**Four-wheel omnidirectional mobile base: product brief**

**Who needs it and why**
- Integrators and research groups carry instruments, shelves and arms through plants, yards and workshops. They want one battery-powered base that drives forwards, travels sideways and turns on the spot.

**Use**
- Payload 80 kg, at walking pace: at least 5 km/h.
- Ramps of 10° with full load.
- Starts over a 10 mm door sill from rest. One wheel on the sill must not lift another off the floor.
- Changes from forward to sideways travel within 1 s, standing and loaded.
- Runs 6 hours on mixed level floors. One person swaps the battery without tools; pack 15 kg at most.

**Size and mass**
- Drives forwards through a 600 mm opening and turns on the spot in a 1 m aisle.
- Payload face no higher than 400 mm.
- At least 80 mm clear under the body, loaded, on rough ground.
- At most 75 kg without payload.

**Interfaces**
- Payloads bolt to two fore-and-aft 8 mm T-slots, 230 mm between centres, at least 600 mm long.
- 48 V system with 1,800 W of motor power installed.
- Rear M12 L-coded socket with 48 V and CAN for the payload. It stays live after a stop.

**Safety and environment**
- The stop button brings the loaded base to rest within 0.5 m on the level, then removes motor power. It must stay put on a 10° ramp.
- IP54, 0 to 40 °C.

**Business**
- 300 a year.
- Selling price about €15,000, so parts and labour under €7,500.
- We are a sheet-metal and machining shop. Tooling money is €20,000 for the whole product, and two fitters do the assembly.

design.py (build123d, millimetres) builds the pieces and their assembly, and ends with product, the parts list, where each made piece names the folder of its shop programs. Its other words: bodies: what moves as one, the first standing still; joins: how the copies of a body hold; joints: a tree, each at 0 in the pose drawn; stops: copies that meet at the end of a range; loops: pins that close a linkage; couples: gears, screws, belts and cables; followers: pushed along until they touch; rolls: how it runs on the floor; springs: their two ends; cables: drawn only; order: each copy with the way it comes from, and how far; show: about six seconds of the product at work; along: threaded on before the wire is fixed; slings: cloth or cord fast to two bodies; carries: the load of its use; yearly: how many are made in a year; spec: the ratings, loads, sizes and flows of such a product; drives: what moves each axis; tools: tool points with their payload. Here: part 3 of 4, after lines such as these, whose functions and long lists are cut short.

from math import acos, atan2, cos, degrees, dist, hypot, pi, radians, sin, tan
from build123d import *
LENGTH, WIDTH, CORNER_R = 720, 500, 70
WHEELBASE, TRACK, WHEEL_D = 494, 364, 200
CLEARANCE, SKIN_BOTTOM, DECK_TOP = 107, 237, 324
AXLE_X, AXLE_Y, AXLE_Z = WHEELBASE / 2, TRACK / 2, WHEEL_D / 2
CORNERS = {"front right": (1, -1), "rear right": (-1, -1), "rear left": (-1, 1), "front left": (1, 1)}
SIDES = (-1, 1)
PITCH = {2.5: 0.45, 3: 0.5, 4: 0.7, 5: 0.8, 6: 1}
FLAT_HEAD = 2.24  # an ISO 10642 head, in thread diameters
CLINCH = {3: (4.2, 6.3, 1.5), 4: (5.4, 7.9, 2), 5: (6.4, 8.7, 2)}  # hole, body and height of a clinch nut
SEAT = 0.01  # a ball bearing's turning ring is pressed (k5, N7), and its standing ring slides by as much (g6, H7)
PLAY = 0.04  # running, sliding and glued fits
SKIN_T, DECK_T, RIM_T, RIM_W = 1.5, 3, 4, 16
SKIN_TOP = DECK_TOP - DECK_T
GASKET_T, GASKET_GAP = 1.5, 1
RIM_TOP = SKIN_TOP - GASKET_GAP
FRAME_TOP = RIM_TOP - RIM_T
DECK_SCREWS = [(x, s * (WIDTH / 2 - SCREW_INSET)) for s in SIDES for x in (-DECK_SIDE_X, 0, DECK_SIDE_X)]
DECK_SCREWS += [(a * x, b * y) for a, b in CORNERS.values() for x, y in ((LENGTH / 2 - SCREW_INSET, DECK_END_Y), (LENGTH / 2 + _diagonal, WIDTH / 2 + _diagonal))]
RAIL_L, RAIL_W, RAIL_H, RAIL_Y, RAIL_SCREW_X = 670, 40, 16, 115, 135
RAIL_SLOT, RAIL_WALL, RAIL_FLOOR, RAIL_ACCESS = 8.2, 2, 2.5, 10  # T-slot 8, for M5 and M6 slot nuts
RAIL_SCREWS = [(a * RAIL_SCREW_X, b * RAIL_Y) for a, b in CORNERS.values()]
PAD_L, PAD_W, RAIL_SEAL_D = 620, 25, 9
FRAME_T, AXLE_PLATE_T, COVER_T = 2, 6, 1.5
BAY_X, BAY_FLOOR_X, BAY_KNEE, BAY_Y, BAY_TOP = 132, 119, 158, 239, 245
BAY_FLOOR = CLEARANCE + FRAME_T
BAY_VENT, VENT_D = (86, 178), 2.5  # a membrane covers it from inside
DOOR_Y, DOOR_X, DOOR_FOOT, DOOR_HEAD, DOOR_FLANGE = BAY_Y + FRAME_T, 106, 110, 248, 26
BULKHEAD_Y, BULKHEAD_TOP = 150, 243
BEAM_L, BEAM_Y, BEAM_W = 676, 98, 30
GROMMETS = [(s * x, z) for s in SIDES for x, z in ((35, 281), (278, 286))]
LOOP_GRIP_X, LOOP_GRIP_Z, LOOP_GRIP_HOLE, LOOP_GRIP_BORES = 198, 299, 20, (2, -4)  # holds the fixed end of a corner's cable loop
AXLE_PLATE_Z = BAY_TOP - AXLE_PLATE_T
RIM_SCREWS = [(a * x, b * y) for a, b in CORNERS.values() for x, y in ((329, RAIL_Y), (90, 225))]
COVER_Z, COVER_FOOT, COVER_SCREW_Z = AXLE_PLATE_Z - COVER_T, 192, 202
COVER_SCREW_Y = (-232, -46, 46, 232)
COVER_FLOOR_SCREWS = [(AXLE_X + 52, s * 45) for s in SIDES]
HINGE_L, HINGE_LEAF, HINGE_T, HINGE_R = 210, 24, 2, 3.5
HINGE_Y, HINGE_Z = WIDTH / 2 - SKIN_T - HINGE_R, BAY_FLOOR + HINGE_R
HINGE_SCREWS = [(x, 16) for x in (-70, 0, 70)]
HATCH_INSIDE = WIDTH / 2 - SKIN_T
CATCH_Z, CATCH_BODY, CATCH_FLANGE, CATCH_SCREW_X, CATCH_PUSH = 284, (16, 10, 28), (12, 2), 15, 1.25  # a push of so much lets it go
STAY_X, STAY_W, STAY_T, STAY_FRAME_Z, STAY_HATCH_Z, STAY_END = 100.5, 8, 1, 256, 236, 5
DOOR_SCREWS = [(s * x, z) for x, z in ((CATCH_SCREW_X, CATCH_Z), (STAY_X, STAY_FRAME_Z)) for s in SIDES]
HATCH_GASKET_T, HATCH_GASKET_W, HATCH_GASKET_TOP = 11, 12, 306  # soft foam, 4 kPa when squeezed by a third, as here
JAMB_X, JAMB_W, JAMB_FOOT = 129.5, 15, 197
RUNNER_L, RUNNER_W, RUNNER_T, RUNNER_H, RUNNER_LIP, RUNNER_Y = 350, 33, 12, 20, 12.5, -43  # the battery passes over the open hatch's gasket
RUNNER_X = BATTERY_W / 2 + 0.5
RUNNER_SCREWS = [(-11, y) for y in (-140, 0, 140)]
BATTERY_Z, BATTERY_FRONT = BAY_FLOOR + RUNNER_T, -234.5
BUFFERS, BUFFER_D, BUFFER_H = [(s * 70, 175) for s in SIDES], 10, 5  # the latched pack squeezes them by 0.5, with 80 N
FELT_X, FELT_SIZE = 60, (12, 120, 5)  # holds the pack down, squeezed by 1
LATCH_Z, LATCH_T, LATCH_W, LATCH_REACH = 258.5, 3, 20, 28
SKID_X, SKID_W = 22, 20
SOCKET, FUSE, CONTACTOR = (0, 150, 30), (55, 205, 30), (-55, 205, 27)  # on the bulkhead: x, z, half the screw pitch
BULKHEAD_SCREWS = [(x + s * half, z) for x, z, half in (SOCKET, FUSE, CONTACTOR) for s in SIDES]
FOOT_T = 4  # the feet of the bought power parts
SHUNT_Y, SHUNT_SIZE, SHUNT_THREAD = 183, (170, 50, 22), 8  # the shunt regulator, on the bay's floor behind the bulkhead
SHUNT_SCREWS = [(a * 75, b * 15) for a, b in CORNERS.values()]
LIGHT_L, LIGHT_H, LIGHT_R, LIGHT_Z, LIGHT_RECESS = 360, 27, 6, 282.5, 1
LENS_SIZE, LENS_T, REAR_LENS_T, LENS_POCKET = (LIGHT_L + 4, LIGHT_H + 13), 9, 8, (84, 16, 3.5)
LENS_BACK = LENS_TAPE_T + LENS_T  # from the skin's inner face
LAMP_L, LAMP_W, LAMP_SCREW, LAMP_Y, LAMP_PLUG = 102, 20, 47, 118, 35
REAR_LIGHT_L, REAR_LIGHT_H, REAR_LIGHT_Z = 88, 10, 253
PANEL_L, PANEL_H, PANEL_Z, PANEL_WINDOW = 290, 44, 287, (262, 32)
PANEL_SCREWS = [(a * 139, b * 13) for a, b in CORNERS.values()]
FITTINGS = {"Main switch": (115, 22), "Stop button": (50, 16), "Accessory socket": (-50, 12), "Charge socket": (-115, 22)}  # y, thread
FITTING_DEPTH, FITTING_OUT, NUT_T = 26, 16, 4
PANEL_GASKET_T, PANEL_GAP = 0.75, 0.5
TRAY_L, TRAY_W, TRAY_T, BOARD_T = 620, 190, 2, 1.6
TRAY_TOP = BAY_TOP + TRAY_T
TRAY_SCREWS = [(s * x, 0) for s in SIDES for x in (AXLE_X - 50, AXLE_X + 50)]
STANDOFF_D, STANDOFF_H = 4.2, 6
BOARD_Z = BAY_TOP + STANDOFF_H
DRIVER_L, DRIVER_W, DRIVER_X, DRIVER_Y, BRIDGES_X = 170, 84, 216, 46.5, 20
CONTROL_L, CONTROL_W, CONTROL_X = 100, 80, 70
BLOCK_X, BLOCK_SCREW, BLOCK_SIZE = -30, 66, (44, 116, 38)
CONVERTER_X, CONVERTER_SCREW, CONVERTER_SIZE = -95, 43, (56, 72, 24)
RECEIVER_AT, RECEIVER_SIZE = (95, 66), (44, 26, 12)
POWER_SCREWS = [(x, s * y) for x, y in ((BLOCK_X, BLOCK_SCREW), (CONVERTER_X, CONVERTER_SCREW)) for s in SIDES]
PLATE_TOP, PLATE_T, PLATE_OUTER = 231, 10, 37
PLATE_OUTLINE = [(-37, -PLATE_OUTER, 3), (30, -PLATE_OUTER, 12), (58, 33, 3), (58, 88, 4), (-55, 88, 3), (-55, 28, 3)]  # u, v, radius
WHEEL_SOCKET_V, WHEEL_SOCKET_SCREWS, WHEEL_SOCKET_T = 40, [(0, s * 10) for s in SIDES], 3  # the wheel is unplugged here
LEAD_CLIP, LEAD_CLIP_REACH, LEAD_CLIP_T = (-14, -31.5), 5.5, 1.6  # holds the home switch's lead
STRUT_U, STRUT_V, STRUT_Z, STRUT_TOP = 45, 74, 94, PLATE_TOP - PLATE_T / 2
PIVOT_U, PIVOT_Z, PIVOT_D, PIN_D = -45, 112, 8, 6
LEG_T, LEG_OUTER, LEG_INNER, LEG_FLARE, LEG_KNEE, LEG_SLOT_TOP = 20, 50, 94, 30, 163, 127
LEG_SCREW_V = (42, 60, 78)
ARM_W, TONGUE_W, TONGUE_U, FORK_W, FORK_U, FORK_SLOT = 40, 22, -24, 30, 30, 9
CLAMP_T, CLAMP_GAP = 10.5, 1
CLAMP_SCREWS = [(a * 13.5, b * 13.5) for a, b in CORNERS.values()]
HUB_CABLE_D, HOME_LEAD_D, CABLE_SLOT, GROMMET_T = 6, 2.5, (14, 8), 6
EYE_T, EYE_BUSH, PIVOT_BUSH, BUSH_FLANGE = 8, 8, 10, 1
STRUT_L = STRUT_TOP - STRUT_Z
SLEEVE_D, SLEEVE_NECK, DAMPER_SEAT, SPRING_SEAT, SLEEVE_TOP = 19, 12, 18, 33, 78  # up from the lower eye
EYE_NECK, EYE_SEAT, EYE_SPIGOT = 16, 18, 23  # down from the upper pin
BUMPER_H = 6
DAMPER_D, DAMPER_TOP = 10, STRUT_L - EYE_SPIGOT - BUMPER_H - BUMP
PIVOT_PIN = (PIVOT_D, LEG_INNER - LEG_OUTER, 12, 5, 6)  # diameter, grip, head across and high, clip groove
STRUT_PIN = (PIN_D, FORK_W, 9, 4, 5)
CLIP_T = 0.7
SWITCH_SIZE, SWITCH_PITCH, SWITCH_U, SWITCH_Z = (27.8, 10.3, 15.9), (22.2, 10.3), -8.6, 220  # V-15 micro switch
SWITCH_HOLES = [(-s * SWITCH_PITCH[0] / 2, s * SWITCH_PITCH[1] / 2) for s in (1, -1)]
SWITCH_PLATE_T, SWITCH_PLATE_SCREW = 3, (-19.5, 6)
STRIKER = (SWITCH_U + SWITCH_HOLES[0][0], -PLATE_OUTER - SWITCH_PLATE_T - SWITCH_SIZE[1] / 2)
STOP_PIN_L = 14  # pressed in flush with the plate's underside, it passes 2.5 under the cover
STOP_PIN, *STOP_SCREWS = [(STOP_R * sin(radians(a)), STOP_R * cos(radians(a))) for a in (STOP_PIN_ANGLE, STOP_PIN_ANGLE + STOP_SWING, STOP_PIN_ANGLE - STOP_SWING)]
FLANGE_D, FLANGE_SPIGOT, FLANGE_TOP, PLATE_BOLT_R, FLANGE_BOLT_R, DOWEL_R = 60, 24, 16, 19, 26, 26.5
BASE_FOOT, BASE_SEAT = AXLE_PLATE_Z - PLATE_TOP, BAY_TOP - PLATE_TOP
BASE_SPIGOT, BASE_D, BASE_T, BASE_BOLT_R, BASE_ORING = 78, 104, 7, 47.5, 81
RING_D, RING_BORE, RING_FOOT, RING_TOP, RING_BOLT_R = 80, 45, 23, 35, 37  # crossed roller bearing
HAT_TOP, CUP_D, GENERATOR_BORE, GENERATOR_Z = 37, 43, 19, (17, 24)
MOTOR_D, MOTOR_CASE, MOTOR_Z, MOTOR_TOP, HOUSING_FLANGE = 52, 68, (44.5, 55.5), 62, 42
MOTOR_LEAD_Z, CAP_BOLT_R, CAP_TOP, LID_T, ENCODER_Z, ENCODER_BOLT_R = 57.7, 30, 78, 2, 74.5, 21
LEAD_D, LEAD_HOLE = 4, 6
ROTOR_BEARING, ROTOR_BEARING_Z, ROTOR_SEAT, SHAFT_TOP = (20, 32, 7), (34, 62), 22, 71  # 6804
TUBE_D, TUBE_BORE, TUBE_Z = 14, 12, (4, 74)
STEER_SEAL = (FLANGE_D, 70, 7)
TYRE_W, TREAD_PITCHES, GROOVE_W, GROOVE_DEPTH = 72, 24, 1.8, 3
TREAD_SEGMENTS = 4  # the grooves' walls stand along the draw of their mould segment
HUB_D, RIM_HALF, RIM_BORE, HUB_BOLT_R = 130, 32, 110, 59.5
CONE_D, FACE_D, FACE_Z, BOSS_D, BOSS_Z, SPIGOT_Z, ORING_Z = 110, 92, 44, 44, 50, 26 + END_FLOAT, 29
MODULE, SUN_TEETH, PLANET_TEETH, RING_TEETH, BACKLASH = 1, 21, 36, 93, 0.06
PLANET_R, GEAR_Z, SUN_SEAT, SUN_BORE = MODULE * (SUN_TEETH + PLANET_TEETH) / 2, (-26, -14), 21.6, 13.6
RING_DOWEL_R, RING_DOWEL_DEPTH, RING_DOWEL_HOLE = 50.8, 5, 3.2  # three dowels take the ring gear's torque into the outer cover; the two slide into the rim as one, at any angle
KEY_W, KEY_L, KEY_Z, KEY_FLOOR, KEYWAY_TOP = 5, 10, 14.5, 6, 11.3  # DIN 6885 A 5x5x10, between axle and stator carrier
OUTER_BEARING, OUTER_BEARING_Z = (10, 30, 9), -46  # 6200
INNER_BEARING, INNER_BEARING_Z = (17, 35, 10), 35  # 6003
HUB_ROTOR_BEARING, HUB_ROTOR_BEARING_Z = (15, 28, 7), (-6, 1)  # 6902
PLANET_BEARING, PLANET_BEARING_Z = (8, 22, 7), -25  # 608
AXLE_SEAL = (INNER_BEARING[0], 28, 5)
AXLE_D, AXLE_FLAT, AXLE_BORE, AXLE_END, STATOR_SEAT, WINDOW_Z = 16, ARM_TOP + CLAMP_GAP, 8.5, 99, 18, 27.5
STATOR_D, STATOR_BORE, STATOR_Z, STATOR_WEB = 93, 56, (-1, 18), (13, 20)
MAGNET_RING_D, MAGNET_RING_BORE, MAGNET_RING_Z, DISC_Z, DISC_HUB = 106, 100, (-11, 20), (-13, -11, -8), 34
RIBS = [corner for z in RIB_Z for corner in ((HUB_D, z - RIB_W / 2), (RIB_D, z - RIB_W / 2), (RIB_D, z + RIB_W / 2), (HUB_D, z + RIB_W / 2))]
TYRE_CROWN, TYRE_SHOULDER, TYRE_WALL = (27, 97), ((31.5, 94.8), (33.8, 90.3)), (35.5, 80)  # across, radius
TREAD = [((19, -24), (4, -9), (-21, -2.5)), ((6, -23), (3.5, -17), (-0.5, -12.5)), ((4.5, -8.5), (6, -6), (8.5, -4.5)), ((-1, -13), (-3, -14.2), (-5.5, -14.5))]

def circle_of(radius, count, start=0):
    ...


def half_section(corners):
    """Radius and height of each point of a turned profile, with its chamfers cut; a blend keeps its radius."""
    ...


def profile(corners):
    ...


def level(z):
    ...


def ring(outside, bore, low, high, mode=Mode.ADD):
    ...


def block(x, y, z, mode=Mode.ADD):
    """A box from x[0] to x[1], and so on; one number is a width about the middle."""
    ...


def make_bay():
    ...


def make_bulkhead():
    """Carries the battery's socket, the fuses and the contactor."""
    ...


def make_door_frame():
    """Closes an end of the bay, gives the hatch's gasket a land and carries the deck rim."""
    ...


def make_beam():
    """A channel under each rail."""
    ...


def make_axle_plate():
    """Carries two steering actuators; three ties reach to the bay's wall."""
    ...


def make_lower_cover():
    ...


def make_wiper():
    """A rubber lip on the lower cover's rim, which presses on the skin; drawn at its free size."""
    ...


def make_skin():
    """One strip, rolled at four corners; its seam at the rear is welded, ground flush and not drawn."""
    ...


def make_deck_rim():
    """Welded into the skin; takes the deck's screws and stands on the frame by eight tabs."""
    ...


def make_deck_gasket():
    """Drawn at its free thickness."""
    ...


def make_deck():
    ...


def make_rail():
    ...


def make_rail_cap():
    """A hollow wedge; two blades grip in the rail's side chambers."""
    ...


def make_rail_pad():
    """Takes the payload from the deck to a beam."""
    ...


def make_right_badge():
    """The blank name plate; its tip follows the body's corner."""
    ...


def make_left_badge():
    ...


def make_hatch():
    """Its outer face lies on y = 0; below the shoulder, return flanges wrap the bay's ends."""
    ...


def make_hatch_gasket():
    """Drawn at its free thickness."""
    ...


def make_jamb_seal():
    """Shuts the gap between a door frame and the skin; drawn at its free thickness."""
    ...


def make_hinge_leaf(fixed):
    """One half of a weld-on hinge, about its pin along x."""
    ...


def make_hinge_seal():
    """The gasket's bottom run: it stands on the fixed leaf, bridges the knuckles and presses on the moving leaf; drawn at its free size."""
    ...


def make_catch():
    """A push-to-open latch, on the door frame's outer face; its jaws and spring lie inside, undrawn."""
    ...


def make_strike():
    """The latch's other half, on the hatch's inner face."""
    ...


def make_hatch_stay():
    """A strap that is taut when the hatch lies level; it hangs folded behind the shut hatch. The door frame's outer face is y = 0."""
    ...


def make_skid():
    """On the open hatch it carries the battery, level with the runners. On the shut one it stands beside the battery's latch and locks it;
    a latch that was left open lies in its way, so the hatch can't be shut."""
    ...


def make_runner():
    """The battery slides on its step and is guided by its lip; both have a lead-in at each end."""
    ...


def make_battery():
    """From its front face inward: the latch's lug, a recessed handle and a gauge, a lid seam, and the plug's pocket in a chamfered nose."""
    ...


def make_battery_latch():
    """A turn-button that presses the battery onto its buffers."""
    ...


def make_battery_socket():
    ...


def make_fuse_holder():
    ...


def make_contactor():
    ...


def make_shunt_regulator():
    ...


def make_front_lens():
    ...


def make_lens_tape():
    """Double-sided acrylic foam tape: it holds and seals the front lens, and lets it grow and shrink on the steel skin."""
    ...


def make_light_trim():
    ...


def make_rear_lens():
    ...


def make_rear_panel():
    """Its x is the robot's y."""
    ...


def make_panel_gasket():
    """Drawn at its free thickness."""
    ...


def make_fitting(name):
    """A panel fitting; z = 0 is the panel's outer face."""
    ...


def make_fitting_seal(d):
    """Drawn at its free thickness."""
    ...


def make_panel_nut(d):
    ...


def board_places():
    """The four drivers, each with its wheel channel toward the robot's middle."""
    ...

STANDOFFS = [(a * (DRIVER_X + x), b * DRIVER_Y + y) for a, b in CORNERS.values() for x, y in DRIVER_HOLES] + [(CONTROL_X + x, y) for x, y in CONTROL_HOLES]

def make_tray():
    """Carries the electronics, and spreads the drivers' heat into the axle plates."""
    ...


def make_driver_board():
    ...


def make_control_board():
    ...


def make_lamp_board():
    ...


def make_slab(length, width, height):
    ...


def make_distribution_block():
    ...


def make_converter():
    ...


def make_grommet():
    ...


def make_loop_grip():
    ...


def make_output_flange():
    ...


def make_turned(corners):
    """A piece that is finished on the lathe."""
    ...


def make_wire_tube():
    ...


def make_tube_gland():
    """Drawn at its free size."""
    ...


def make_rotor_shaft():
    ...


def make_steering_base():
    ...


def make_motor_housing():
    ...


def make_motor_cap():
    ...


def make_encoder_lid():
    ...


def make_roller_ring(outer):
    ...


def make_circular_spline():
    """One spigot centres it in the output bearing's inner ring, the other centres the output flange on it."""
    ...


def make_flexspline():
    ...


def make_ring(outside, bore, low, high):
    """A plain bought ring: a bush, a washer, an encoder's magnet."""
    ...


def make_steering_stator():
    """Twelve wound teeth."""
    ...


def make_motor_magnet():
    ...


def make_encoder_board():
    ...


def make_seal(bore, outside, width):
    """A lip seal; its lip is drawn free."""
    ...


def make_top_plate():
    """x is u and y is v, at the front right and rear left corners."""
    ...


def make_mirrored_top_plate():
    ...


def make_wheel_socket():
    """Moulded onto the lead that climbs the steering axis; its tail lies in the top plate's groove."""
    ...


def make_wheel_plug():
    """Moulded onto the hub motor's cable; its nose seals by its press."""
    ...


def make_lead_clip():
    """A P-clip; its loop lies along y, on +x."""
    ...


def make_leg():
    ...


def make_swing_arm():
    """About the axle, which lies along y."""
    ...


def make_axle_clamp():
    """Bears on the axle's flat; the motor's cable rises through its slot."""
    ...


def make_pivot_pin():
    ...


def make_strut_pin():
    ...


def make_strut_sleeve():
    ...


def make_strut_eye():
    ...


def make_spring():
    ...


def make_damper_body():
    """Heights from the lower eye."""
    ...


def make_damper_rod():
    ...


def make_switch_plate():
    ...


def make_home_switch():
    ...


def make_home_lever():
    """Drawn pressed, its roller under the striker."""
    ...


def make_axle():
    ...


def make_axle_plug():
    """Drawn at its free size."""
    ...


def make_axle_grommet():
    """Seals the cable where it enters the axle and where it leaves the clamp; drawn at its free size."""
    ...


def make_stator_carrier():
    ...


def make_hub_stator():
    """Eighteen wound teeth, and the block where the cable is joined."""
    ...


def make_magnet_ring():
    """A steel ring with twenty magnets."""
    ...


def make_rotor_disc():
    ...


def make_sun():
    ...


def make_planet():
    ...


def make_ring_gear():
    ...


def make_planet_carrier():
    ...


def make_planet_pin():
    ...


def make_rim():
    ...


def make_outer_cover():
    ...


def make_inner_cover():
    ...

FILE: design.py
def tyre_section():
    outline = [(TYRE_W / 2, HUB_D / 2), TYRE_WALL, *TYRE_SHOULDER[::-1], TYRE_CROWN]
    points = [(r, z) for z, r in outline] + [(WHEEL_D / 2, 0)] + [(r, -z) for z, r in outline[::-1]]
    with BuildSketch(Plane.XZ) as sketch:
        with BuildLine():
            for k in range(0, len(points) - 1, 2):
                ThreePointArc(*points[k:k + 3])
            Polyline(points[-1], *half_section(RIBS), points[0])
        make_face()
    return sketch.sketch


def tread_segment(width):
    """The grooves that one mould segment forms, as solids that reach out of the crown; their floors lie on two cones."""
    (across, edge), crown, span = TYRE_CROWN, WHEEL_D / 2, 360 / TREAD_SEGMENTS
    reach = TREAD_PITCHES // TREAD_SEGMENTS // 2

    def seen(pitch, along, z):
        return (crown - (crown - edge) * (z / across) ** 2) * sin(2 * pi * (pitch + 0.5) / TREAD_PITCHES + along / crown), z

    with BuildPart() as grooves:
        with BuildSketch(Plane.YZ.offset(crown + 1)):
            for pitch in range(-reach - 1, reach + 1):
                for s in SIDES:
                    for arc in TREAD:
                        SlotArc(Edge.make_three_point_arc(*[seen(pitch, s * a, s * b) for a, b in arc]), width)
        extrude(amount=-crown / 2)
        band = [(WHEEL_D + 2, -across), (WHEEL_D + 2, across), (2 * (edge - GROOVE_DEPTH), across), (WHEEL_D - 2 * GROOVE_DEPTH, 0), (2 * (edge - GROOVE_DEPTH), -across)]
        revolve(Rot(0, 0, -span / 2) * profile(band), Axis.Z, span, mode=Mode.INTERSECT)
    return grooves.part


def make_tyre():
    grooves = tread_segment(GROOVE_W)
    with BuildPart() as tyre:
        revolve(tyre_section(), Axis.Z)
        with PolarLocations(0, TREAD_SEGMENTS):
            add(grooves, mode=Mode.SUBTRACT)
    return tyre.part


# ================================================================ Standard parts
CAP_HEAD = {3: (5.5, 2.5), 4: (7, 3), 5: (8.5, 4)}  # head, key
LOCK_NUT = {3: (5.5, 2.4, 3.9), 5: (8, 4.7, 6.2)}  # across flats, height of the hexagon and over all


def screw(m, length, head, top, key):
    with BuildPart() as part:
        revolve(profile([(0, -length), (m, -length, 0.11 * m), *head, (0, top)]), Axis.Z)
        with BuildSketch(level(top)):
            RegularPolygon(key / 2, 6, major_radius=False)
        extrude(amount=-0.42 * m, mode=Mode.SUBTRACT)
    return part.part


def make_cap_screw(m, length):
    head, key = CAP_HEAD[m]
    return screw(m, length, [(m, 0), (head, 0), (head, m, 0.1 * m)], m, key)


def make_button_screw(m, length):
    return screw(m, length, [(m, 0), (1.9 * m, 0), (1.9 * m, 0.08 * m), (1.72 * m, 0.22 * m), (1.3 * m, 0.43 * m), (0.78 * m, 0.55 * m)], 0.55 * m, 0.62 * m)


def make_flat_screw(m, length):
    return screw(m, length, [(m, -0.62 * m), (FLAT_HEAD * m, 0)], 0, 0.62 * m)


def make_bearing_ring(size, outer):
    bore, outside, width = size
    split = bore + 0.32 * (outside - bore)
    low, high = (split + 0.5, outside) if outer else (bore, split)
    return make_turned([(low, 0, 0.3), (high, 0, 0.3), (high, width, 0.3), (low, width, 0.3)])


def make_oring(bore, cord):
    with BuildPart() as seal:
        Torus((bore + cord) / 2, cord / 2)
    return seal.part


def make_dowel(d, length):
    return make_turned([(0, 0), (d, 0, 0.1 * d), (d, length, 0.1 * d), (0, length)])


def make_pull_dowel(d, length):
    """Its M4 thread draws it out of a blind hole."""
    return make_turned([(4, 0), (d, 0, 0.1 * d), (d, length, 0.1 * d), (0, length), (0, 6), (4, 6)])


def make_key():
    with BuildPart() as key:
        with BuildSketch(Plane.YZ.offset(KEY_FLOOR)):
            with Locations((0, KEY_Z)):
                SlotOverall(KEY_L + 2 * SEAT, KEY_W + 2 * SEAT, rotation=90)
        extrude(amount=KEY_W)
    return key.part


def make_clinch_nut(m):
    hole, body, height = CLINCH[m]
    return make_turned([(m, -0.9), (hole, -0.9), (hole, 0), (body, 0), (body, height), (m, height)])


def make_lock_nut(m):
    across, body, height = LOCK_NUT[m]
    with BuildPart() as nut:
        with BuildSketch():
            RegularPolygon(across / 2, 6, major_radius=False)
            Circle(m / 2, mode=Mode.SUBTRACT)
        extrude(amount=body)
        revolve(profile([(m, body), (across - 0.5, body), (0.8 * across, height), (m, height)]), Axis.Z)
    return nut.part


def make_clip(groove):
    with BuildPart() as clip:
        ring(groove + 6, groove, 0, CLIP_T)
        block((0, groove + 6), 0.85 * groove, 2, Mode.SUBTRACT)
    return clip.part


def make_flanged_bush():
    return make_turned([(PIVOT_D, -8), (PIVOT_BUSH + 0.03, -8, 0.3), (PIVOT_BUSH + 0.03, 0), (15, 0), (15, BUSH_FLANGE), (PIVOT_D, BUSH_FLANGE, 0.3)])


# ================================================================ Places
X, Y, Z = (1, 0, 0), (0, 1, 0), (0, 0, 1)
U, V = X, Y


def back(way):
    return tuple(-c for c in way)


def spot(corner, u, v, z):
    return corner[0] * (AXLE_X + u), corner[1] * (AXLE_Y - v), z


def heading(corner, way):
    return corner[0] * way[0], -corner[1] * way[1], way[2]


def at(origin, z_dir=Z, x_dir=None):
    return Plane(origin, x_dir=x_dir or (Y if z_dir[0] else X), z_dir=z_dir).location


def at_corners(*origins, z_dir=Z, x_dir=U):
    """The same places at all four corners; the pieces there are symmetric about their own xz plane, so mirrored corners share them."""
    return [at(spot(c, *origin), heading(c, z_dir), heading(c, x_dir)) for c in CORNERS.values() for origin in origins]


def within(frames, points, z, flip=False):
    return [frame * Location((x, y, z), (180 * flip, 0, 0)) for frame in frames for x, y in points]


def along(frames, *heights):
    return [frame * Pos(0, 0, z) for frame in frames for z in heights]


def copies(piece, places):
    return [place * piece for place in places]


if __name__ == "__main__":
    steering, flanges = at_corners((0, 0, PLATE_TOP), x_dir=V), at_corners((0, 0, PLATE_TOP))
    hubs = at_corners((0, 0, AXLE_Z), z_dir=V, x_dir=Z)
    hubs_outward = within(hubs, [(0, 0)], 0, flip=True)
    planets = [hub * Rot(0, 0, a) * Pos(PLANET_R, 0, 0) * Rot(0, 0, 180 / PLANET_TEETH) for hub in hubs for a in (0, 120, 240)]
    struts = at_corners((STRUT_U, STRUT_V, STRUT_Z))
    wheel_sockets, lead_clips = at_corners((0, WHEEL_SOCKET_V, PLATE_TOP - PLATE_T), x_dir=V), at_corners((*LEAD_CLIP, PLATE_TOP - PLATE_T), z_dir=back(Z), x_dir=V)
    clamps = at_corners((0, STRUT_V, AXLE_Z + AXLE_FLAT))
    ends, sides = [Rot(0, 0, 0), Rot(0, 0, 180)], [Rot(0, 0, 0), Rot(0, 0, 180)]  # front and rear; right and left
    doors = [side * Pos(0, -DOOR_Y, 0) for side in sides]
    door_faces = [door * Plane.XZ.location for door in doors]
    hatch_faces = [side * at((0, -HATCH_INSIDE, 0), Y) for side in sides]
    stay_studs = within(hatch_faces, [(s * STAY_X, -STAY_HATCH_Z) for s in SIDES], 0)
    hinges = [side * Pos(0, -HINGE_Y, HINGE_Z) for side in sides]
    runners = [Location((s * RUNNER_X, RUNNER_Y, BAY_FLOOR), 90 - 90 * s) for s in SIDES]
    latch = at((0, -DOOR_Y, LATCH_Z), back(Y))
    on_bulkhead = lambda x, z, lift=0: at((x, BULKHEAD_Y + FRAME_T + lift, z), Y)
    front_lens = at((LENGTH / 2 - SKIN_T - LENS_BACK, 0, LIGHT_Z), X)
    rear_lenses = [at((SKIN_T + REAR_LENS_T - LENGTH / 2, s * LAMP_Y, REAR_LIGHT_Z), back(X), (0, -s, 0)) for s in SIDES]
    lamps = [place * Pos(0, 0, -BOARD_T) for place in [front_lens * Location((s * LAMP_Y, 0, 0), 90 + 90 * s) for s in SIDES] + rear_lenses]
    panel = at((-LENGTH / 2 - PANEL_GAP, 0, PANEL_Z), back(X))
    on_panel = lambda *names: [panel * Pos(FITTINGS[name][0], 0, SKIN_T) for name in names]
    behind_panel = lambda *names: [panel * Pos(FITTINGS[name][0], 0, -NUT_T) for name in names]
    fitting = lambda name: on_panel(name)[0] * make_fitting(name)
    assembly = Compound(children=[
        Location() * make_bay(),  # Bay-1
        Pos(0, BULKHEAD_Y, 0) * make_bulkhead(),  # Bulkhead-1
        *copies(make_door_frame(), doors),  # Door frame
        *copies(make_axle_plate(), [end * Pos(AXLE_X, 0, AXLE_PLATE_Z) for end in ends]),  # Axle plate
        *copies(make_beam(), [side * Pos(0, BEAM_Y, 0) for side in sides[::-1]]),  # Beam
        *copies(make_clinch_nut(5), [at((x, y, FRAME_TOP - FRAME_T), back(Z)) for x, y in RAIL_SCREWS]),  # Rail nut
        *copies(make_clinch_nut(4), [Location((x, y, FRAME_TOP - FRAME_T), (180, 0, 0)) for x, y in RIM_SCREWS]),  # Rim nut
        *copies(make_clinch_nut(4), [end * at((BAY_X - FRAME_T, y, COVER_SCREW_Z), back(X)) for end in ends for y in COVER_SCREW_Y]),  # Cover nut
        *copies(make_clinch_nut(4), [at((x, BULKHEAD_Y, z), back(Y)) for x, z in BULKHEAD_SCREWS]),  # Bulkhead nut
        *copies(make_clinch_nut(3), within(door_faces, DOOR_SCREWS, -FRAME_T, flip=True)),  # Door nut
        *copies(make_grommet(), [at((x, s * BEAM_Y, z), (0, s, 0)) for s in SIDES for x, z in GROMMETS]),  # Grommet
        *copies(make_loop_grip(), [at((a * LOOP_GRIP_X, b * BEAM_Y, LOOP_GRIP_Z), (0, b, 0), (a, 0, 0)) for a, b in CORNERS.values()]),  # Loop grip
        at((BAY_X - FRAME_T, *BAY_VENT), back(X)) * make_turned([(0, 0), (10, 0), (10, 0.3), (0, 0.3)]),  # Vent membrane-1
        *copies(make_lower_cover(), ends),  # Lower cover
        *copies(make_wiper(), along(ends, AXLE_PLATE_Z)),  # Wiper
        *copies(make_button_screw(4, 6), [end * at((BAY_X + COVER_T, y, COVER_SCREW_Z), X) for end in ends for y in COVER_SCREW_Y]),  # Cover screw

        *copies(make_button_screw(4, 6), within(ends, COVER_FLOOR_SCREWS, COVER_Z, flip=True)),  # Floor screw
        *copies(make_button_screw(4, 6), at_corners((*STRIKER, COVER_Z), z_dir=back(Z))),  # Striker
        *copies(make_cap_screw(5, 8), at_corners(*[(*p, COVER_Z) for p in STOP_SCREWS], z_dir=back(Z))),  # Stop screw

        Location() * make_skin(),  # Skin-1
        Pos(0, 0, FRAME_TOP) * make_deck_rim(),  # Deck rim-1
        *copies(make_flat_screw(4, 8), [Pos(*p, RIM_TOP) for p in RIM_SCREWS]),  # Rim screw
        Pos(0, 0, RIM_TOP) * make_deck_gasket(),  # Deck gasket-1
        *copies(make_rail_pad(), [Pos(0, s * RAIL_Y, FRAME_TOP) for s in SIDES]),  # Rail pad
        *copies(make_ring(8, 4.1, 0, GASKET_GAP), [Pos(*p, RIM_TOP) for p in DECK_SCREWS]),  # Deck spacer
        Pos(0, 0, SKIN_TOP) * make_deck(),  # Deck-1
        *copies(make_ring(RAIL_SEAL_D, 4.8, 0, DECK_T + 0.5), [Pos(*p, SKIN_TOP) for p in RAIL_SCREWS]),  # Rail seal
        *copies(make_flat_screw(4, 8), [Pos(*p, DECK_TOP) for p in DECK_SCREWS]),  # Deck screw
        *copies(make_rail(), [Pos(0, s * RAIL_Y, DECK_TOP) for s in SIDES]),  # Rail
        *copies(make_button_screw(5, 16), [Pos(*p, DECK_TOP + RAIL_FLOOR) for p in RAIL_SCREWS]),  # Rail screw
        *copies(make_rail_cap(), [Location((a * RAIL_L / 2, b * RAIL_Y, DECK_TOP), 90 - 90 * a) for a, b in CORNERS.values()]),  # Rail cap
        Location() * make_right_badge(),  # Right badge-1
        Location() * make_left_badge(),  # Left badge-1

        *copies(make_hatch(), [side * Pos(0, -WIDTH / 2, 0) for side in sides]),  # Hatch
        *copies(make_hinge_leaf(True), hinges),  # Hinge base
        *copies(make_hinge_leaf(False), hinges),  # Hinge leaf
        *copies(make_clinch_nut(3), within(hinges, HINGE_SCREWS, HINGE_T - HINGE_R)),  # Hinge nut
        *copies(make_flat_screw(3, 6), within(hinges, HINGE_SCREWS, -FRAME_T - HINGE_R, flip=True)),  # Hinge screw
        *copies(make_hatch_gasket(), [side * Pos(0, SKIN_T + HATCH_GASKET_T - WIDTH / 2, 0) for side in sides]),  # Hatch gasket
        *copies(make_jamb_seal(), [side * Pos(s * JAMB_X, SKIN_T - WIDTH / 2, 0) for side in sides for s in SIDES]),  # Jamb seal
        *copies(make_hinge_seal(), hinges),  # Hinge seal
        *copies(make_catch(), within(door_faces, [(0, CATCH_Z)], 0)),  # Hatch catch
        *copies(make_strike(), within(hatch_faces, [(0, -CATCH_Z)], 0)),  # Hatch strike
        *copies(make_button_screw(3, 6), within(door_faces, DOOR_SCREWS[:2], CATCH_FLANGE[1])),  # Catch screw
        *copies(make_hatch_stay(), [door * Pos(s * STAY_X, 0, 0) for door in doors for s in SIDES]),  # Hatch stay
        *copies(make_button_screw(3, 5), within(door_faces, DOOR_SCREWS[2:], STAY_T)),  # Stay screw
        *copies(make_turned([(0, 0), (3, 0), (3, 6, 0.3), (0, 6)]), stay_studs),  # Stay stud
        *copies(make_lock_nut(3), along(stay_studs, STAY_T)),  # Stay nut
        *copies(make_skid(), [Pos(s * SKID_X, -HATCH_INSIDE, 0) for s in SIDES]),  # Skid
        *copies(make_runner(), runners),  # Runner
        *copies(make_flat_screw(3, 10), within(runners, RUNNER_SCREWS, -FRAME_T, flip=True)),  # Runner screw
        Pos(0, BATTERY_FRONT, BATTERY_Z) * make_battery(),  # Battery-1
        *copies(make_turned([(0, 0), (BUFFER_D, 0), (BUFFER_D, BUFFER_H, 0.5), (0, BUFFER_H)]), [at((x, BULKHEAD_Y, z), back(Y)) for x, z in BUFFERS]),  # Battery buffer
        *copies(make_slab(*FELT_SIZE), [Pos(s * FELT_X, 0, BAY_TOP - FELT_SIZE[2]) for s in SIDES]),  # Battery felt
        latch * make_battery_latch(),  # Battery latch-1
        latch * Pos(0, 0, LATCH_T) * make_ring(10, 5.3, 0, 0.5),  # Latch washer-1
        latch * Pos(0, 0, LATCH_T + 0.5) * make_button_screw(5, 12),  # Latch screw-1
        latch * Location((0, 0, -FRAME_T), (180, 0, 0)) * make_lock_nut(5),  # Latch nut-1
        on_bulkhead(*SOCKET[:2]) * make_battery_socket(),  # Battery socket-1
        on_bulkhead(*FUSE[:2]) * make_fuse_holder(),  # Fuse holder-1
        on_bulkhead(*CONTACTOR[:2]) * make_contactor(),  # Contactor-1
        *copies(make_cap_screw(4, 8), [on_bulkhead(*p, FOOT_T) for p in BULKHEAD_SCREWS]),  # Bulkhead screw
        Pos(0, SHUNT_Y, BAY_FLOOR) * make_shunt_regulator(),  # Shunt regulator-1
        *copies(make_flat_screw(3, 8), within([Pos(0, SHUNT_Y, 0)], SHUNT_SCREWS, CLEARANCE, flip=True)),  # Shunt screw

        front_lens * make_front_lens(),  # Front lens-1
        front_lens * Pos(0, 0, LENS_T) * make_lens_tape(),  # Lens tape-1
        front_lens * Pos(0, 0, LENS_T - LIGHT_RECESS) * make_light_trim(),  # Light trim-1
        front_lens * Pos(0, 0, -1) * make_slab(70, 14, 1),  # Antenna-1
        *copies(make_rear_lens(), rear_lenses),  # Rear lens
        *copies(make_lamp_board(), lamps),  # Lamp board
        *copies(make_button_screw(3, 8), within(lamps, [(s * LAMP_SCREW, 0) for s in SIDES], 0, flip=True)),  # Lamp screw
        panel * make_rear_panel(),  # Rear panel-1
        panel * Pos(0, 0, -PANEL_GASKET_T) * make_panel_gasket(),  # Panel gasket-1
        *copies(make_ring(7, 3.2, 0, PANEL_GAP), within([panel], PANEL_SCREWS, -PANEL_GAP)),  # Panel spacer
        *copies(make_clinch_nut(3), within([panel], PANEL_SCREWS, -PANEL_GAP - SKIN_T, flip=True)),  # Skin nut
        *copies(make_button_screw(3, 6), within([panel], PANEL_SCREWS, SKIN_T)),  # Panel screw
        fitting("Main switch"),  # Main switch-1
        fitting("Stop button"),  # Stop button-1
        fitting("Accessory socket"),  # Accessory socket-1
        fitting("Charge socket"),  # Charge socket-1
        *copies(make_fitting_seal(22), on_panel("Main switch", "Charge socket")),  # Large fitting seal
        *copies(make_fitting_seal(16), on_panel("Stop button")),  # Stop button seal
        *copies(make_fitting_seal(12), on_panel("Accessory socket")),  # Small fitting seal
        *copies(make_panel_nut(22), behind_panel("Main switch", "Charge socket")),  # Large panel nut
        *copies(make_panel_nut(16), behind_panel("Stop button")),  # Stop button nut
        *copies(make_panel_nut(12), behind_panel("Accessory socket")),  # Small panel nut

        Pos(0, 0, BAY_TOP) * make_tray(),  # Tray-1
        *copies(make_ring(STANDOFF_D, 3, 0, STANDOFF_H), [Pos(*p, BAY_TOP) for p in STANDOFFS]),  # Standoff
        *copies(make_clinch_nut(4), [at((*p, BAY_TOP), back(Z)) for p in POWER_SCREWS]),  # Tray nut
        *copies(make_button_screw(4, 6), [Pos(*p, TRAY_TOP) for p in TRAY_SCREWS]),  # Tray screw
        *copies(make_slab(108, 22, BOARD_Z - TRAY_TOP + 0.5), within(board_places(), [(BRIDGES_X, 15)], TRAY_TOP - BOARD_Z)),  # Thermal pad
        *copies(make_driver_board(), board_places()),  # Driver board
        Pos(CONTROL_X, 0, BOARD_Z) * make_control_board(),  # Control board-1
        *copies(make_button_screw(3, 6), [Pos(*p, BOARD_Z + BOARD_T) for p in STANDOFFS]),  # Board screw
        Location((BLOCK_X, 0, TRAY_TOP), 90) * make_distribution_block(),  # Distribution block-1
        Location((CONVERTER_X, 0, TRAY_TOP), 90) * make_converter(),  # Converter-1
        *copies(make_cap_screw(4, 8), [Pos(*p, TRAY_TOP + FOOT_T) for p in POWER_SCREWS]),  # Power screw
        Pos(*RECEIVER_AT, TRAY_TOP) * make_slab(*RECEIVER_SIZE),  # Receiver-1

        *copies(make_steering_base(), steering),  # Steering base
        *copies(make_oring(BASE_ORING, 2), along(steering, BASE_SEAT + 0.75)),  # Base seal
        *copies(make_seal(*STEER_SEAL), along(steering, BASE_FOOT)),  # Steering seal
        *copies(make_cap_screw(5, 12), within(steering, circle_of(BASE_BOLT_R, 6), BASE_SEAT + BASE_T)),  # Base screw
        *copies(make_roller_ring(True), steering),  # Output bearing outer
        *copies(make_roller_ring(False), steering),  # Output bearing inner
        *copies(make_circular_spline(), steering),  # Circular spline
        *copies(make_flexspline(), steering),  # Flexspline
        *copies(make_ring(CUP_D - 1.2, GENERATOR_BORE, *GENERATOR_Z), steering),  # Wave generator
        *copies(make_output_flange(), flanges),  # Output flange
        *copies(make_wire_tube(), steering),  # Wire tube
        *copies(make_tube_gland(), steering),  # Tube gland
        *copies(make_cap_screw(3, 25), within(steering, circle_of(FLANGE_BOLT_R, 6), 3.5, flip=True)),  # Flange screw
        *copies(make_motor_housing(), steering),  # Motor housing
        *copies(make_ring(LEAD_HOLE + 0.3, LEAD_D, 0, 7), at_corners((0, MOTOR_CASE / 2 - 6.5, PLATE_TOP + MOTOR_LEAD_Z), z_dir=V)),  # Lead bush
        *copies(make_cap_screw(3, 25), within(steering, circle_of(RING_BOLT_R, 6, 30), HOUSING_FLANGE)),  # Housing screw
        *copies(make_steering_stator(), steering),  # Steering stator
        *copies(make_ring(30, ROTOR_SEAT, *MOTOR_Z), steering),  # Steering rotor
        *copies(make_rotor_shaft(), steering),  # Rotor shaft
        *copies(make_bearing_ring(ROTOR_BEARING, True), along(steering, *ROTOR_BEARING_Z)),  # Shaft bearing outer
        *copies(make_bearing_ring(ROTOR_BEARING, False), along(steering, *ROTOR_BEARING_Z)),  # Shaft bearing inner
        *copies(make_motor_cap(), steering),  # Motor cap
        *copies(make_motor_magnet(), steering),  # Motor encoder ring
        *copies(make_ring(21, TUBE_D + PLAY, SHAFT_TOP + 0.5, ENCODER_Z - 1), steering),  # Output encoder ring
        *copies(make_encoder_board(), steering),  # Steering encoder
        *copies(make_button_screw(2.5, 6), within(steering, circle_of(ENCODER_BOLT_R, 2, 90), ENCODER_Z + BOARD_T)),  # Encoder screw
        *copies(make_encoder_lid(), along(steering, CAP_TOP)),  # Encoder lid
        *copies(make_flat_screw(3, 25), within(steering, circle_of(CAP_BOLT_R, 3, 60), CAP_TOP + LID_T)),  # Lid screw

        *copies(make_top_plate(), flanges[0::2]),  # Top plate
        *copies(make_mirrored_top_plate(), flanges[1::2]),  # Mirrored top plate
        *copies(make_cap_screw(5, 12), within(flanges, circle_of(PLATE_BOLT_R, 6), 5.5 - PLATE_T, flip=True)),  # Plate screw
        *copies(make_dowel(3, 10), within(flanges, [(DOWEL_R, 0)], -5)),  # Flange dowel
        *copies(make_dowel(PIN_D, STOP_PIN_L), at_corners((*STOP_PIN, PLATE_TOP - PLATE_T))),  # Stop pin
        *copies(make_wheel_socket(), wheel_sockets),  # Wheel socket
        *copies(make_button_screw(3, 8), within(wheel_sockets, WHEEL_SOCKET_SCREWS, -WHEEL_SOCKET_T, flip=True)),  # Socket screw
        *copies(make_wheel_plug(), wheel_sockets),  # Wheel plug
        *copies(make_lead_clip(), lead_clips),  # Lead clip
        *copies(make_button_screw(3, 6), along(lead_clips, LEAD_CLIP_T)),  # Lead clip screw
        *copies(make_leg(), at_corners((PIVOT_U, 0, PIVOT_Z), x_dir=V)),  # Leg
        *copies(make_flat_screw(6, 20), at_corners(*[(PIVOT_U, v, PLATE_TOP) for v in LEG_SCREW_V])),  # Leg screw
        *copies(make_switch_plate(), at_corners((SWITCH_U, -PLATE_OUTER - SWITCH_PLATE_T / 2, SWITCH_Z))),  # Switch plate
        *copies(make_button_screw(3, 8), at_corners((SWITCH_U + SWITCH_PLATE_SCREW[0], -PLATE_OUTER - SWITCH_PLATE_T, SWITCH_Z + SWITCH_PLATE_SCREW[1]), z_dir=back(V))),  # Switch plate screw
        *copies(make_home_switch(), at_corners((SWITCH_U, STRIKER[1], SWITCH_Z))),  # Home switch
        *copies(make_home_lever(), at_corners((SWITCH_U, STRIKER[1], SWITCH_Z))),  # Home lever
        *copies(make_button_screw(3, 20), at_corners((STRIKER[0], STRIKER[1] - SWITCH_SIZE[1] / 2, SWITCH_Z + SWITCH_HOLES[0][1]), z_dir=back(V))),  # Long switch screw
        *copies(make_button_screw(3, 14), at_corners((SWITCH_U + SWITCH_HOLES[1][0], STRIKER[1] - SWITCH_SIZE[1] / 2, SWITCH_Z + SWITCH_HOLES[1][1]), z_dir=back(V))),  # Short switch screw
        *copies(make_swing_arm(), at_corners((0, STRUT_V, AXLE_Z))),  # Swing arm
        *copies(make_flanged_bush(), at_corners((PIVOT_U, STRUT_V + TONGUE_W / 2, PIVOT_Z), z_dir=V) + at_corners((PIVOT_U, STRUT_V - TONGUE_W / 2, PIVOT_Z), z_dir=back(V))),  # Pivot bush
        *copies(make_pivot_pin(), at_corners((PIVOT_U, LEG_INNER, PIVOT_Z), z_dir=V)),  # Pivot pin
        *copies(make_clip(PIVOT_PIN[4]), at_corners((PIVOT_U, LEG_OUTER - 0.12 - CLIP_T, PIVOT_Z), z_dir=V, x_dir=Z)),  # Pivot clip
        *copies(make_axle_clamp(), clamps),  # Axle clamp
        *copies(make_cap_screw(5, 16), within(clamps, CLAMP_SCREWS, CLAMP_T - 5.5)),  # Clamp screw
        *copies(make_strut_sleeve(), struts),  # Strut sleeve
        *copies(make_strut_eye(), along(struts, STRUT_L)),  # Strut eye
        *copies(make_ring(EYE_BUSH + 0.03, PIN_D + PLAY, -EYE_T / 2, EYE_T / 2), at_corners((STRUT_U, STRUT_V, STRUT_Z), (STRUT_U, STRUT_V, STRUT_TOP), z_dir=V)),  # Eye bush
        *copies(make_damper_body(), struts),  # Damper body
        *copies(make_damper_rod(), struts),  # Damper rod
        *copies(make_ring(DAMPER_D, 3.9, 0, BUMPER_H), along(struts, STRUT_L - EYE_SPIGOT - BUMPER_H)),  # Bump stop
        *copies(make_spring(), along(struts, SPRING_SEAT)),  # Spring
        *copies(make_pull_dowel(PIN_D, 24), at_corners((STRUT_U, PLATE_OUTLINE[3][1], STRUT_TOP), z_dir=back(V))),  # Upper pin
        *copies(make_strut_pin(), at_corners((STRUT_U, STRUT_V + FORK_W / 2, STRUT_Z), z_dir=V)),  # Strut pin
        *copies(make_clip(STRUT_PIN[4]), at_corners((STRUT_U, STRUT_V - FORK_W / 2 - 0.12 - CLIP_T, STRUT_Z), z_dir=V, x_dir=Z)),  # Strut clip

        *copies(make_axle(), hubs),  # Axle
        *copies(make_axle_plug(), hubs),  # Axle plug
        *copies(make_axle_grommet(), within(hubs, [(5.5, 0)], WINDOW_Z) + within(hubs, [(AXLE_FLAT + CLAMP_T - GROMMET_T, 0)], STRUT_V)),  # Axle grommet
        *copies(make_key(), hubs),  # Stator key
        *copies(make_stator_carrier(), hubs),  # Stator carrier
        *copies(make_hub_stator(), hubs),  # Hub stator
        *copies(make_ring(46, 26, STATOR_WEB[0] - 3, STATOR_WEB[0]), hubs),  # Hub encoder
        *copies(make_rotor_disc(), hubs),  # Rotor disc
        *copies(make_magnet_ring(), hubs),  # Hub rotor
        *copies(make_ring(42, DISC_HUB + PLAY, 3, 8), hubs),  # Hub encoder ring
        *copies(make_bearing_ring(HUB_ROTOR_BEARING, True), along(hubs, *HUB_ROTOR_BEARING_Z)),  # Rotor bearing outer
        *copies(make_bearing_ring(HUB_ROTOR_BEARING, False), along(hubs, *HUB_ROTOR_BEARING_Z)),  # Rotor bearing inner
        *copies(make_sun(), hubs),  # Sun
        *copies(make_planet_carrier(), hubs),  # Planet carrier
        *copies(make_planet_pin(), planets),  # Planet pin
        *copies(make_planet(), planets),  # Planet
        *copies(make_bearing_ring(PLANET_BEARING, True), along(planets, PLANET_BEARING_Z)),  # Planet bearing outer
        *copies(make_bearing_ring(PLANET_BEARING, False), along(planets, PLANET_BEARING_Z)),  # Planet bearing inner
        *copies(make_ring_gear(), [hub * Rot(0, 0, 180 / RING_TEETH) for hub in hubs]),  # Ring gear
        *copies(make_dowel(3, 10), within(hubs, circle_of(RING_DOWEL_R, 3), 0.5 - SPIGOT_Z - RING_DOWEL_DEPTH)),  # Ring dowel
        *copies(make_rim(), hubs),  # Rim
        *copies(make_tyre(), hubs),  # Tyre
        *copies(make_inner_cover(), hubs),  # Inner cover
        *copies(make_outer_cover(), hubs_outward),  # Outer cover
        *copies(make_oring(RIM_BORE - 3.5, 2), along(hubs + hubs_outward, ORING_Z)),  # Cover seal
        *copies(make_cap_screw(4, 12), within(hubs + hubs_outward, circle_of(HUB_BOLT_R, 6), TYRE_W / 2)),  # Hub screw
        *copies(make_bearing_ring(INNER_BEARING, True), along(hubs, INNER_BEARING_Z)),  # Inner wheel bearing outer
        *copies(make_bearing_ring(INNER_BEARING, False), along(hubs, INNER_BEARING_Z)),  # Inner wheel bearing inner
        *copies(make_bearing_ring(OUTER_BEARING, True), along(hubs, OUTER_BEARING_Z)),  # Outer wheel bearing outer
        *copies(make_bearing_ring(OUTER_BEARING, False), along(hubs, OUTER_BEARING_Z)),  # Outer wheel bearing inner
        *copies(make_seal(*AXLE_SEAL), within(hubs, [(0, 0)], BOSS_Z, flip=True)),  # Axle seal
    ])


# ================================================================ The product
WHITE, DARK, BLACK, DECK_GREY = "#e4e4e6 paint", "#3b3b3d paint", "#1d1d1f paint", "#454547 paint"
ALU, SHEET_ALU, STEEL, S355, SHEET_STEEL, ALLOY = "aluminium 6061-T6", "aluminium 5052-H32", "mild steel S235", "structural steel S355", "steel DC01", "alloy steel 42CrMo4"


def made(table):
    return {name: {"folder": name.lower().replace(" ", "_"), "material": material, "finish": finish} for name, (material, finish) in table.items()}


def unit(name, finish, material, grams, **more):
    return {"bought": name, "finish": finish, "material": material, "grams": grams, **more}


def standard(table):
    return {name: {"bought": part, **({"finish": "stainless steel"} if name in OUTDOORS else {})} for part, names in table.items() for name in names}


def thread(male, d, pitch, start, end, x=0, y=0):
    return {"male": male, "d": d, "pitch": pitch, "from": [x, y, start], "to": [x, y, end]}


def panel_fitting(name, description, finish, grams):
    return {name: unit(description, finish, "PA6-GF30 V0", grams, threads=[thread(True, FITTINGS[name][1], 1, 0, -10)])}


OUTDOORS = {f"{name} screw" for name in ("Deck", "Rail", "Cover", "Floor", "Panel", "Hinge", "Runner", "Shunt", "Socket", "Lead clip", "Stop", "Plate", "Leg", "Clamp", "Hub", "Switch plate", "Long switch", "Short switch")} | {"Striker"}
REDUCER = "strain wave reducer, hat type, size 17, 100 and 102 teeth"
ROLLER_BEARING = "crossed roller bearing 45x80x12 with mounting holes"
STEERING_MOTOR = "frameless brushless motor 52x11, 48 V 100 W, 0.32 N m at 3000 rpm"
HUB_MOTOR = "frameless brushless outer-rotor motor 106x19, 48 V 350 W, 4.7 N m at 705 rpm, with winding thermistor"
MICRO_SWITCH = "micro switch V-15 with roller lever, 24 V 1 A, sealed"
DAMPER = "hydraulic damper 10 mm, 35 mm stroke, with a rubber rebound buffer, M5 and M4 ends"
CATCH = "push-to-open latch with its weld-on strike, 1.25 mm overtravel, holds 100 N"
HINGE = "steel hinge 210x24x2, one leaf to weld on, one with three 4.2 holes"
PIECES = {
    **made({
        "Bay": (S355, DARK), "Bulkhead": (S355, DARK), "Door frame": (S355, DARK), "Axle plate": (S355, DARK), "Beam": (S355, DARK), "Lower cover": (SHEET_ALU, BLACK), "Wiper": ("rubber EPDM", "black rubber"),
        "Skin": (SHEET_STEEL, WHITE), "Deck rim": (STEEL, WHITE), "Deck gasket": ("foam", "black foam"), "Rail pad": (ALU, "aluminium"), "Deck": (SHEET_ALU, DECK_GREY),
        "Rail": ("aluminium 6063-T6", "aluminium"), "Rail cap": ("TPE", "#38383a plastic"), "Right badge": (SHEET_ALU, "#111112 paint"), "Left badge": (SHEET_ALU, "#111112 paint"),
        "Hatch": (S355, WHITE), "Hatch gasket": ("foam", "black foam"), "Jamb seal": ("foam", "black foam"), "Hinge seal": ("foam", "black foam"),
        "Runner": ("acetal (POM)", "white plastic"), "Skid": ("phenolic laminate", "#5a3a22 plastic"), "Battery latch": (S355, "zinc steel"),
        "Front lens": ("acrylic", "#d9dade plastic"), "Light trim": ("acrylic", "#3b3b3d plastic"), "Rear lens": ("acrylic", "#b01818 plastic"), "Rear panel": (SHEET_ALU, DARK), "Panel gasket": ("foam", "black foam"),
        "Tray": (SHEET_ALU, "aluminium"), "Driver board": ("FR4", "green"), "Control board": ("FR4", "green"), "Lamp board": ("FR4", "white"),
        "Steering base": (ALU, "aluminium"), "Output flange": (ALU, "black anodised aluminium"), "Wire tube": ("stainless steel 304", "stainless steel"), "Motor housing": (ALU, "aluminium"),
        "Rotor shaft": ("steel C45", "steel"), "Motor cap": (ALU, "aluminium"), "Encoder lid": (SHEET_ALU, "aluminium"),
        "Top plate": (ALU, DARK), "Mirrored top plate": (ALU, DARK), "Leg": (ALU, DARK), "Switch plate": (STEEL, DARK),
        "Swing arm": ("aluminium 7075-T6", DARK), "Axle clamp": ("steel C45", DARK),
        "Pivot pin": (ALLOY, "zinc steel"), "Strut pin": (ALLOY, "zinc steel"), "Strut sleeve": ("aluminium 7075-T6", DARK), "Strut eye": ("aluminium 7075-T6", DARK), "Spring": ("spring steel", "zinc steel"),
        "Axle": (ALLOY, "zinc steel"), "Stator carrier": (ALU, "aluminium"), "Rotor disc": (ALU, "aluminium"), "Sun": (ALLOY, "steel"), "Planet": (ALLOY, "steel"), "Ring gear": (ALLOY, "steel"),
        "Planet carrier": ("steel C45", "steel"), "Planet pin": (ALLOY, "steel"), "Rim": (ALU, "aluminium"), "Tyre": ("rubber NR", "black rubber"), "Inner cover": (ALU, "aluminium"), "Outer cover": (ALU, "aluminium"),
        "Lens tape": ("foam", "#d9dade foam")}),
    **standard({
        "ISO7380 M2.5x6": ["Encoder screw"], "ISO7380 M3x5": ["Stay screw"], "ISO7380 M3x6": ["Panel screw", "Board screw", "Catch screw", "Lead clip screw"],
        "ISO7380 M3x8": ["Lamp screw", "Switch plate screw", "Socket screw"], "ISO7380 M3x14": ["Short switch screw"], "ISO7380 M3x20": ["Long switch screw"],
        "ISO7380 M4x6": ["Cover screw", "Floor screw", "Striker", "Tray screw"], "ISO7380 M5x12": ["Latch screw"], "ISO7380 M5x16": ["Rail screw"],
        "ISO4762 M3x25": ["Flange screw", "Housing screw"], "ISO4762 M4x8": ["Bulkhead screw", "Power screw"], "ISO4762 M4x12": ["Hub screw"],
        "ISO4762 M5x8": ["Stop screw"], "ISO4762 M5x12": ["Base screw", "Plate screw"], "ISO4762 M5x16": ["Clamp screw"],
        "ISO10642 M3x6": ["Hinge screw"], "ISO10642 M3x8": ["Shunt screw"], "ISO10642 M3x10": ["Runner screw"], "ISO10642 M3x25": ["Lid screw"], "ISO10642 M4x8": ["Rim screw", "Deck screw"], "ISO10642 M6x20": ["Leg screw"],
        "CLINCH M5": ["Rail nut"], "CLINCH M4": ["Tray nut", "Rim nut", "Cover nut", "Bulkhead nut"], "CLINCH M3": ["Door nut", "Hinge nut", "Skin nut"], "ISO7089 M3": ["Panel spacer"],
        "STANDOFF M3x6": ["Standoff"], "ISO10511 M3": ["Stay nut"], "ISO7040 M5": ["Latch nut"], "DIN137 M5": ["Latch washer"], "DIN6799 6": ["Pivot clip"], "DIN6799 5": ["Strut clip"],
        f"ISO2338 {PIN_D}x{STOP_PIN_L}": ["Stop pin"], "ISO2338 3x10": ["Flange dowel", "Ring dowel"], "ORING 81x2": ["Base seal"], "ORING 106.5x2": ["Cover seal"],
        "BEARING 6804": ["Shaft bearing outer", "Shaft bearing inner"], "BEARING 6902": ["Rotor bearing outer", "Rotor bearing inner"], "BEARING 608": ["Planet bearing outer", "Planet bearing inner"],
        "BEARING 6003": ["Inner wheel bearing outer", "Inner wheel bearing inner"], "BEARING 6200": ["Outer wheel bearing outer", "Outer wheel bearing inner"]}),
    "Grommet": unit("open grommet for a 32 mm hole in 2 mm sheet", "black rubber", "rubber EPDM", 3),
    "Loop grip": unit("split grommet for a 20 mm hole in 2 mm sheet, gripping a 6 and a 2.5 mm cable", "black rubber", "rubber EPDM", 3),
    "Tube gland": unit("split sealing insert 12x8 for a 6 and a 2.5 mm cable, IP67", "black rubber", "rubber EPDM", 0.8),
    "Vent membrane": unit("self-adhesive vent membrane 10 mm, IP67", "white plastic", "PET", 0.1),
    "Deck spacer": unit("shim DIN 988 4x8x1, stainless", "stainless steel", "stainless steel 304", 0.3),
    "Rail seal": unit("rubber sealing washer 4.8x9x3.5", "black rubber", "rubber EPDM", 0.2),
    "Hinge base": unit(HINGE, WHITE, STEEL, 115),
    "Hinge leaf": unit(HINGE, WHITE, STEEL, 85),

    "Hatch catch": unit(CATCH, "black plastic", "PA6", 7),
    "Hatch strike": unit(CATCH, WHITE, STEEL, 3),
    "Hatch stay": unit("polyester webbing strap 8x1 with two eyelets 195 apart, 800 N", "black fabric", "fabric", 2),
    "Stay stud": unit("weld stud M3x6", "steel", STEEL, 0.4, threads=[thread(True, 3, PITCH[3], 0, 6)]),
    "Battery buffer": unit("self-adhesive rubber buffer 10x5", "black rubber", "rubber EPDM", 0.5),
    "Battery felt": unit("self-adhesive felt strip 120x12x5", "#55565a felt", "felt", 2),
    "Battery": unit("LiFePO4 battery pack 48 V 24 Ah, 15 cells, with protection board (BMS), thermistor and CAN", "#26282c paint", "aluminium", 11000),
    "Battery socket": unit("blind-mate battery connector 60 V 60 A, floating 1.5 mm, with charge and data contacts", "black plastic", "PBT-GF30 V0", 70),
    "Fuse holder": unit("fuse holder 58 V with a 50 A main fuse, a 25 A charge fuse and a 20 A fuse for the main switch", "#b02018 plastic", "PBT-GF30 V0", 60),
    "Contactor": unit("DC contactor 100 A with precharge, coil 12 V 4 W", "black plastic", "PBT-GF30 V0", 190),
    "Distribution block": unit("power distribution block 58 V 100 A: negative bus, motor bus with four 20 A fuses, switched bus with a 15 A and a 3 A fuse", "#303236 plastic", "PBT-GF30 V0", 170),
    "Shunt regulator": unit("shunt regulator with built-in 2.5 ohm braking resistor, clamps at 57 V, 23 A for 5 s, 5 A lasting, with thermal switch", "aluminium", "aluminium", 340,
                            threads=[thread(False, 3, PITCH[3], 0, SHUNT_THREAD, *p) for p in SHUNT_SCREWS]),
    "Converter": unit("DC-DC converter 48 V to 12 V 60 W", "aluminium", "aluminium", 190),
    "Receiver": unit("2.4 GHz radio receiver, 5 V, serial output", "black plastic", "ABS", 14),
    "Antenna": unit("self-adhesive 2.4 GHz antenna 70x14", "black plastic", "FR4", 2),
    "Thermal pad": unit("thermal gap pad 108x22x4.5, 3 W/mK", "#7d8fb0 plastic", "silicone", 24),
    **panel_fitting("Main switch", "rotary main switch 22 mm, 60 V 20 A, IP65", "black plastic", 40),
    **panel_fitting("Stop button", "emergency stop button 16 mm, twist release, normally closed, 24 V 3 A, IP65", "#c0281e plastic", 25),
    **panel_fitting("Accessory socket", "M12 L-coded four-pole socket with shrouded female contacts, 63 V 16 A, for 48 V and CAN, IP67 mated or not", "chrome", 14),
    **panel_fitting("Charge socket", "round charge socket 22 mm with cap, 60 V 25 A, IP67", "black plastic", 35),
    **{name: unit(f"rubber sealing washer {d}x{d + 5}x1", "black rubber", "rubber NBR", 0.2) for name, d in (("Large fitting seal", 22), ("Stop button seal", 16), ("Small fitting seal", 12))},
    **{name: unit(f"panel nut M{d}x1", "brass", "brass", grams, threads=[thread(False, d, 1, 0, NUT_T)]) for name, d, grams in (("Large panel nut", 22, 7), ("Stop button nut", 16, 5), ("Small panel nut", 12, 4))},
    "Steering seal": unit("shaft seal 60x70x7", "black rubber", "rubber NBR", 10),
    "Axle seal": unit("shaft seal 17x28x5", "black rubber", "rubber NBR", 3),
    "Output bearing outer": unit(ROLLER_BEARING, "steel", "bearing steel 100Cr6", 145),
    "Output bearing inner": unit(ROLLER_BEARING, "steel", "bearing steel 100Cr6", 150, threads=[thread(False, 3, PITCH[3], RING_FOOT, RING_TOP - 0.5, *p) for p in circle_of(FLANGE_BOLT_R, 6)]),
    "Circular spline": unit(REDUCER, "steel", "steel", 72),
    "Flexspline": unit(REDUCER, "steel", "steel", 42),
    "Wave generator": unit(REDUCER, "steel", "steel", 55),
    "Steering stator": unit(STEERING_MOTOR, "copper", "copper", 115),
    "Steering rotor": unit(STEERING_MOTOR, "chrome", "steel", 27),
    "Motor encoder ring": unit("magnetic encoder ring 20x28", "#303030 plastic", "steel", 7),
    "Output encoder ring": unit("magnetic encoder ring 14x21, absolute track", "#303030 plastic", "steel", 3),
    "Steering encoder": unit("dual magnetic encoder board 50 mm, 5 V", "#1f6b3a plastic", "FR4", 7),
    "Home switch": unit(MICRO_SWITCH, "#38383a plastic", "PBT-GF30", 6),
    "Home lever": unit(MICRO_SWITCH, "stainless steel", "stainless steel 304", 1),
    "Wheel socket": unit("keyed motor socket with flange and moulded lead, 3 x 15 A and 4 signal poles, 60 V, IP67", "black plastic", "PBT-GF30 V0", 6),
    "Wheel plug": unit("keyed push-in motor plug, moulded on, 3 x 15 A and 4 signal poles, 60 V, IP67", "black plastic", "PBT-GF30 V0", 4),
    "Lead clip": unit("nylon P-clip for a 2.5 mm cable, M3", "black plastic", "PA6", 0.2),
    "Upper pin": unit("dowel pin with internal thread ISO 8735 6x24, stainless", "stainless steel", "stainless steel 420", 5),
    "Stator key": unit("parallel key DIN 6885 A 5x5x10", "steel", "steel C45", 1.8),
    "Pivot bush": unit("flanged plain bush 8x10x8, PTFE-lined", "bronze", "phosphor bronze", 3),
    "Eye bush": unit("plain bush 6x8x8, PTFE-lined", "bronze", "phosphor bronze", 1.5),
    "Damper body": unit(DAMPER, "blackened steel", "steel", 18, threads=[thread(True, 5, PITCH[5], DAMPER_SEAT, DAMPER_SEAT - 7)]),
    "Damper rod": unit(DAMPER, "chrome", "steel", 8, threads=[thread(True, 4, PITCH[4], STRUT_L - EYE_SPIGOT, STRUT_L - EYE_SPIGOT + 7)]),
    "Bump stop": unit("rubber bump stop 4x10x6", "black rubber", "rubber NR", 0.5),
    "Axle plug": unit("rubber plug for an 8.5 mm bore", "black rubber", "rubber EPDM", 0.4),
    "Axle grommet": unit("oval rubber grommet 14x8 for a 6 mm cable", "black rubber", "rubber EPDM", 0.3),
    "Lead bush": unit("rubber cable bush 4x6x7", "black rubber", "rubber EPDM", 0.2),
    "Hub stator": unit(HUB_MOTOR, "copper", "copper", 640),
    "Hub rotor": unit(HUB_MOTOR, "steel", "steel", 340),
    "Hub encoder": unit("absolute magnetic encoder board 46 mm, 14 bit, with thermistor input, RS-485, 5 V", "#1f6b3a plastic", "FR4", 5),
    "Hub encoder ring": unit("magnetic encoder ring 34x42, absolute track", "#303030 plastic", "steel", 12),
}
bodies, joints, joins, stops, loops, couples, followers, springs, slings, drives, order, cables = {"frame": []}, [], [], [], [], [], [], [], [], [], [], []


def of(name, count, first=1):
    return [f"{name}-{first + k}" for k in range(count)]


def put(names, way=None, travel=40):
    return [{"put": [names] if isinstance(names, str) else list(names), **({"from": list(way), "travel": travel} if way else {})}]


def group(name, steps, way=None, travel=100):
    return [{"group": name, "steps": steps}] + put(f"@{name}", way, travel)


def join(how, *pairs):
    joins.extend([a, b, how] for a, b in pairs)
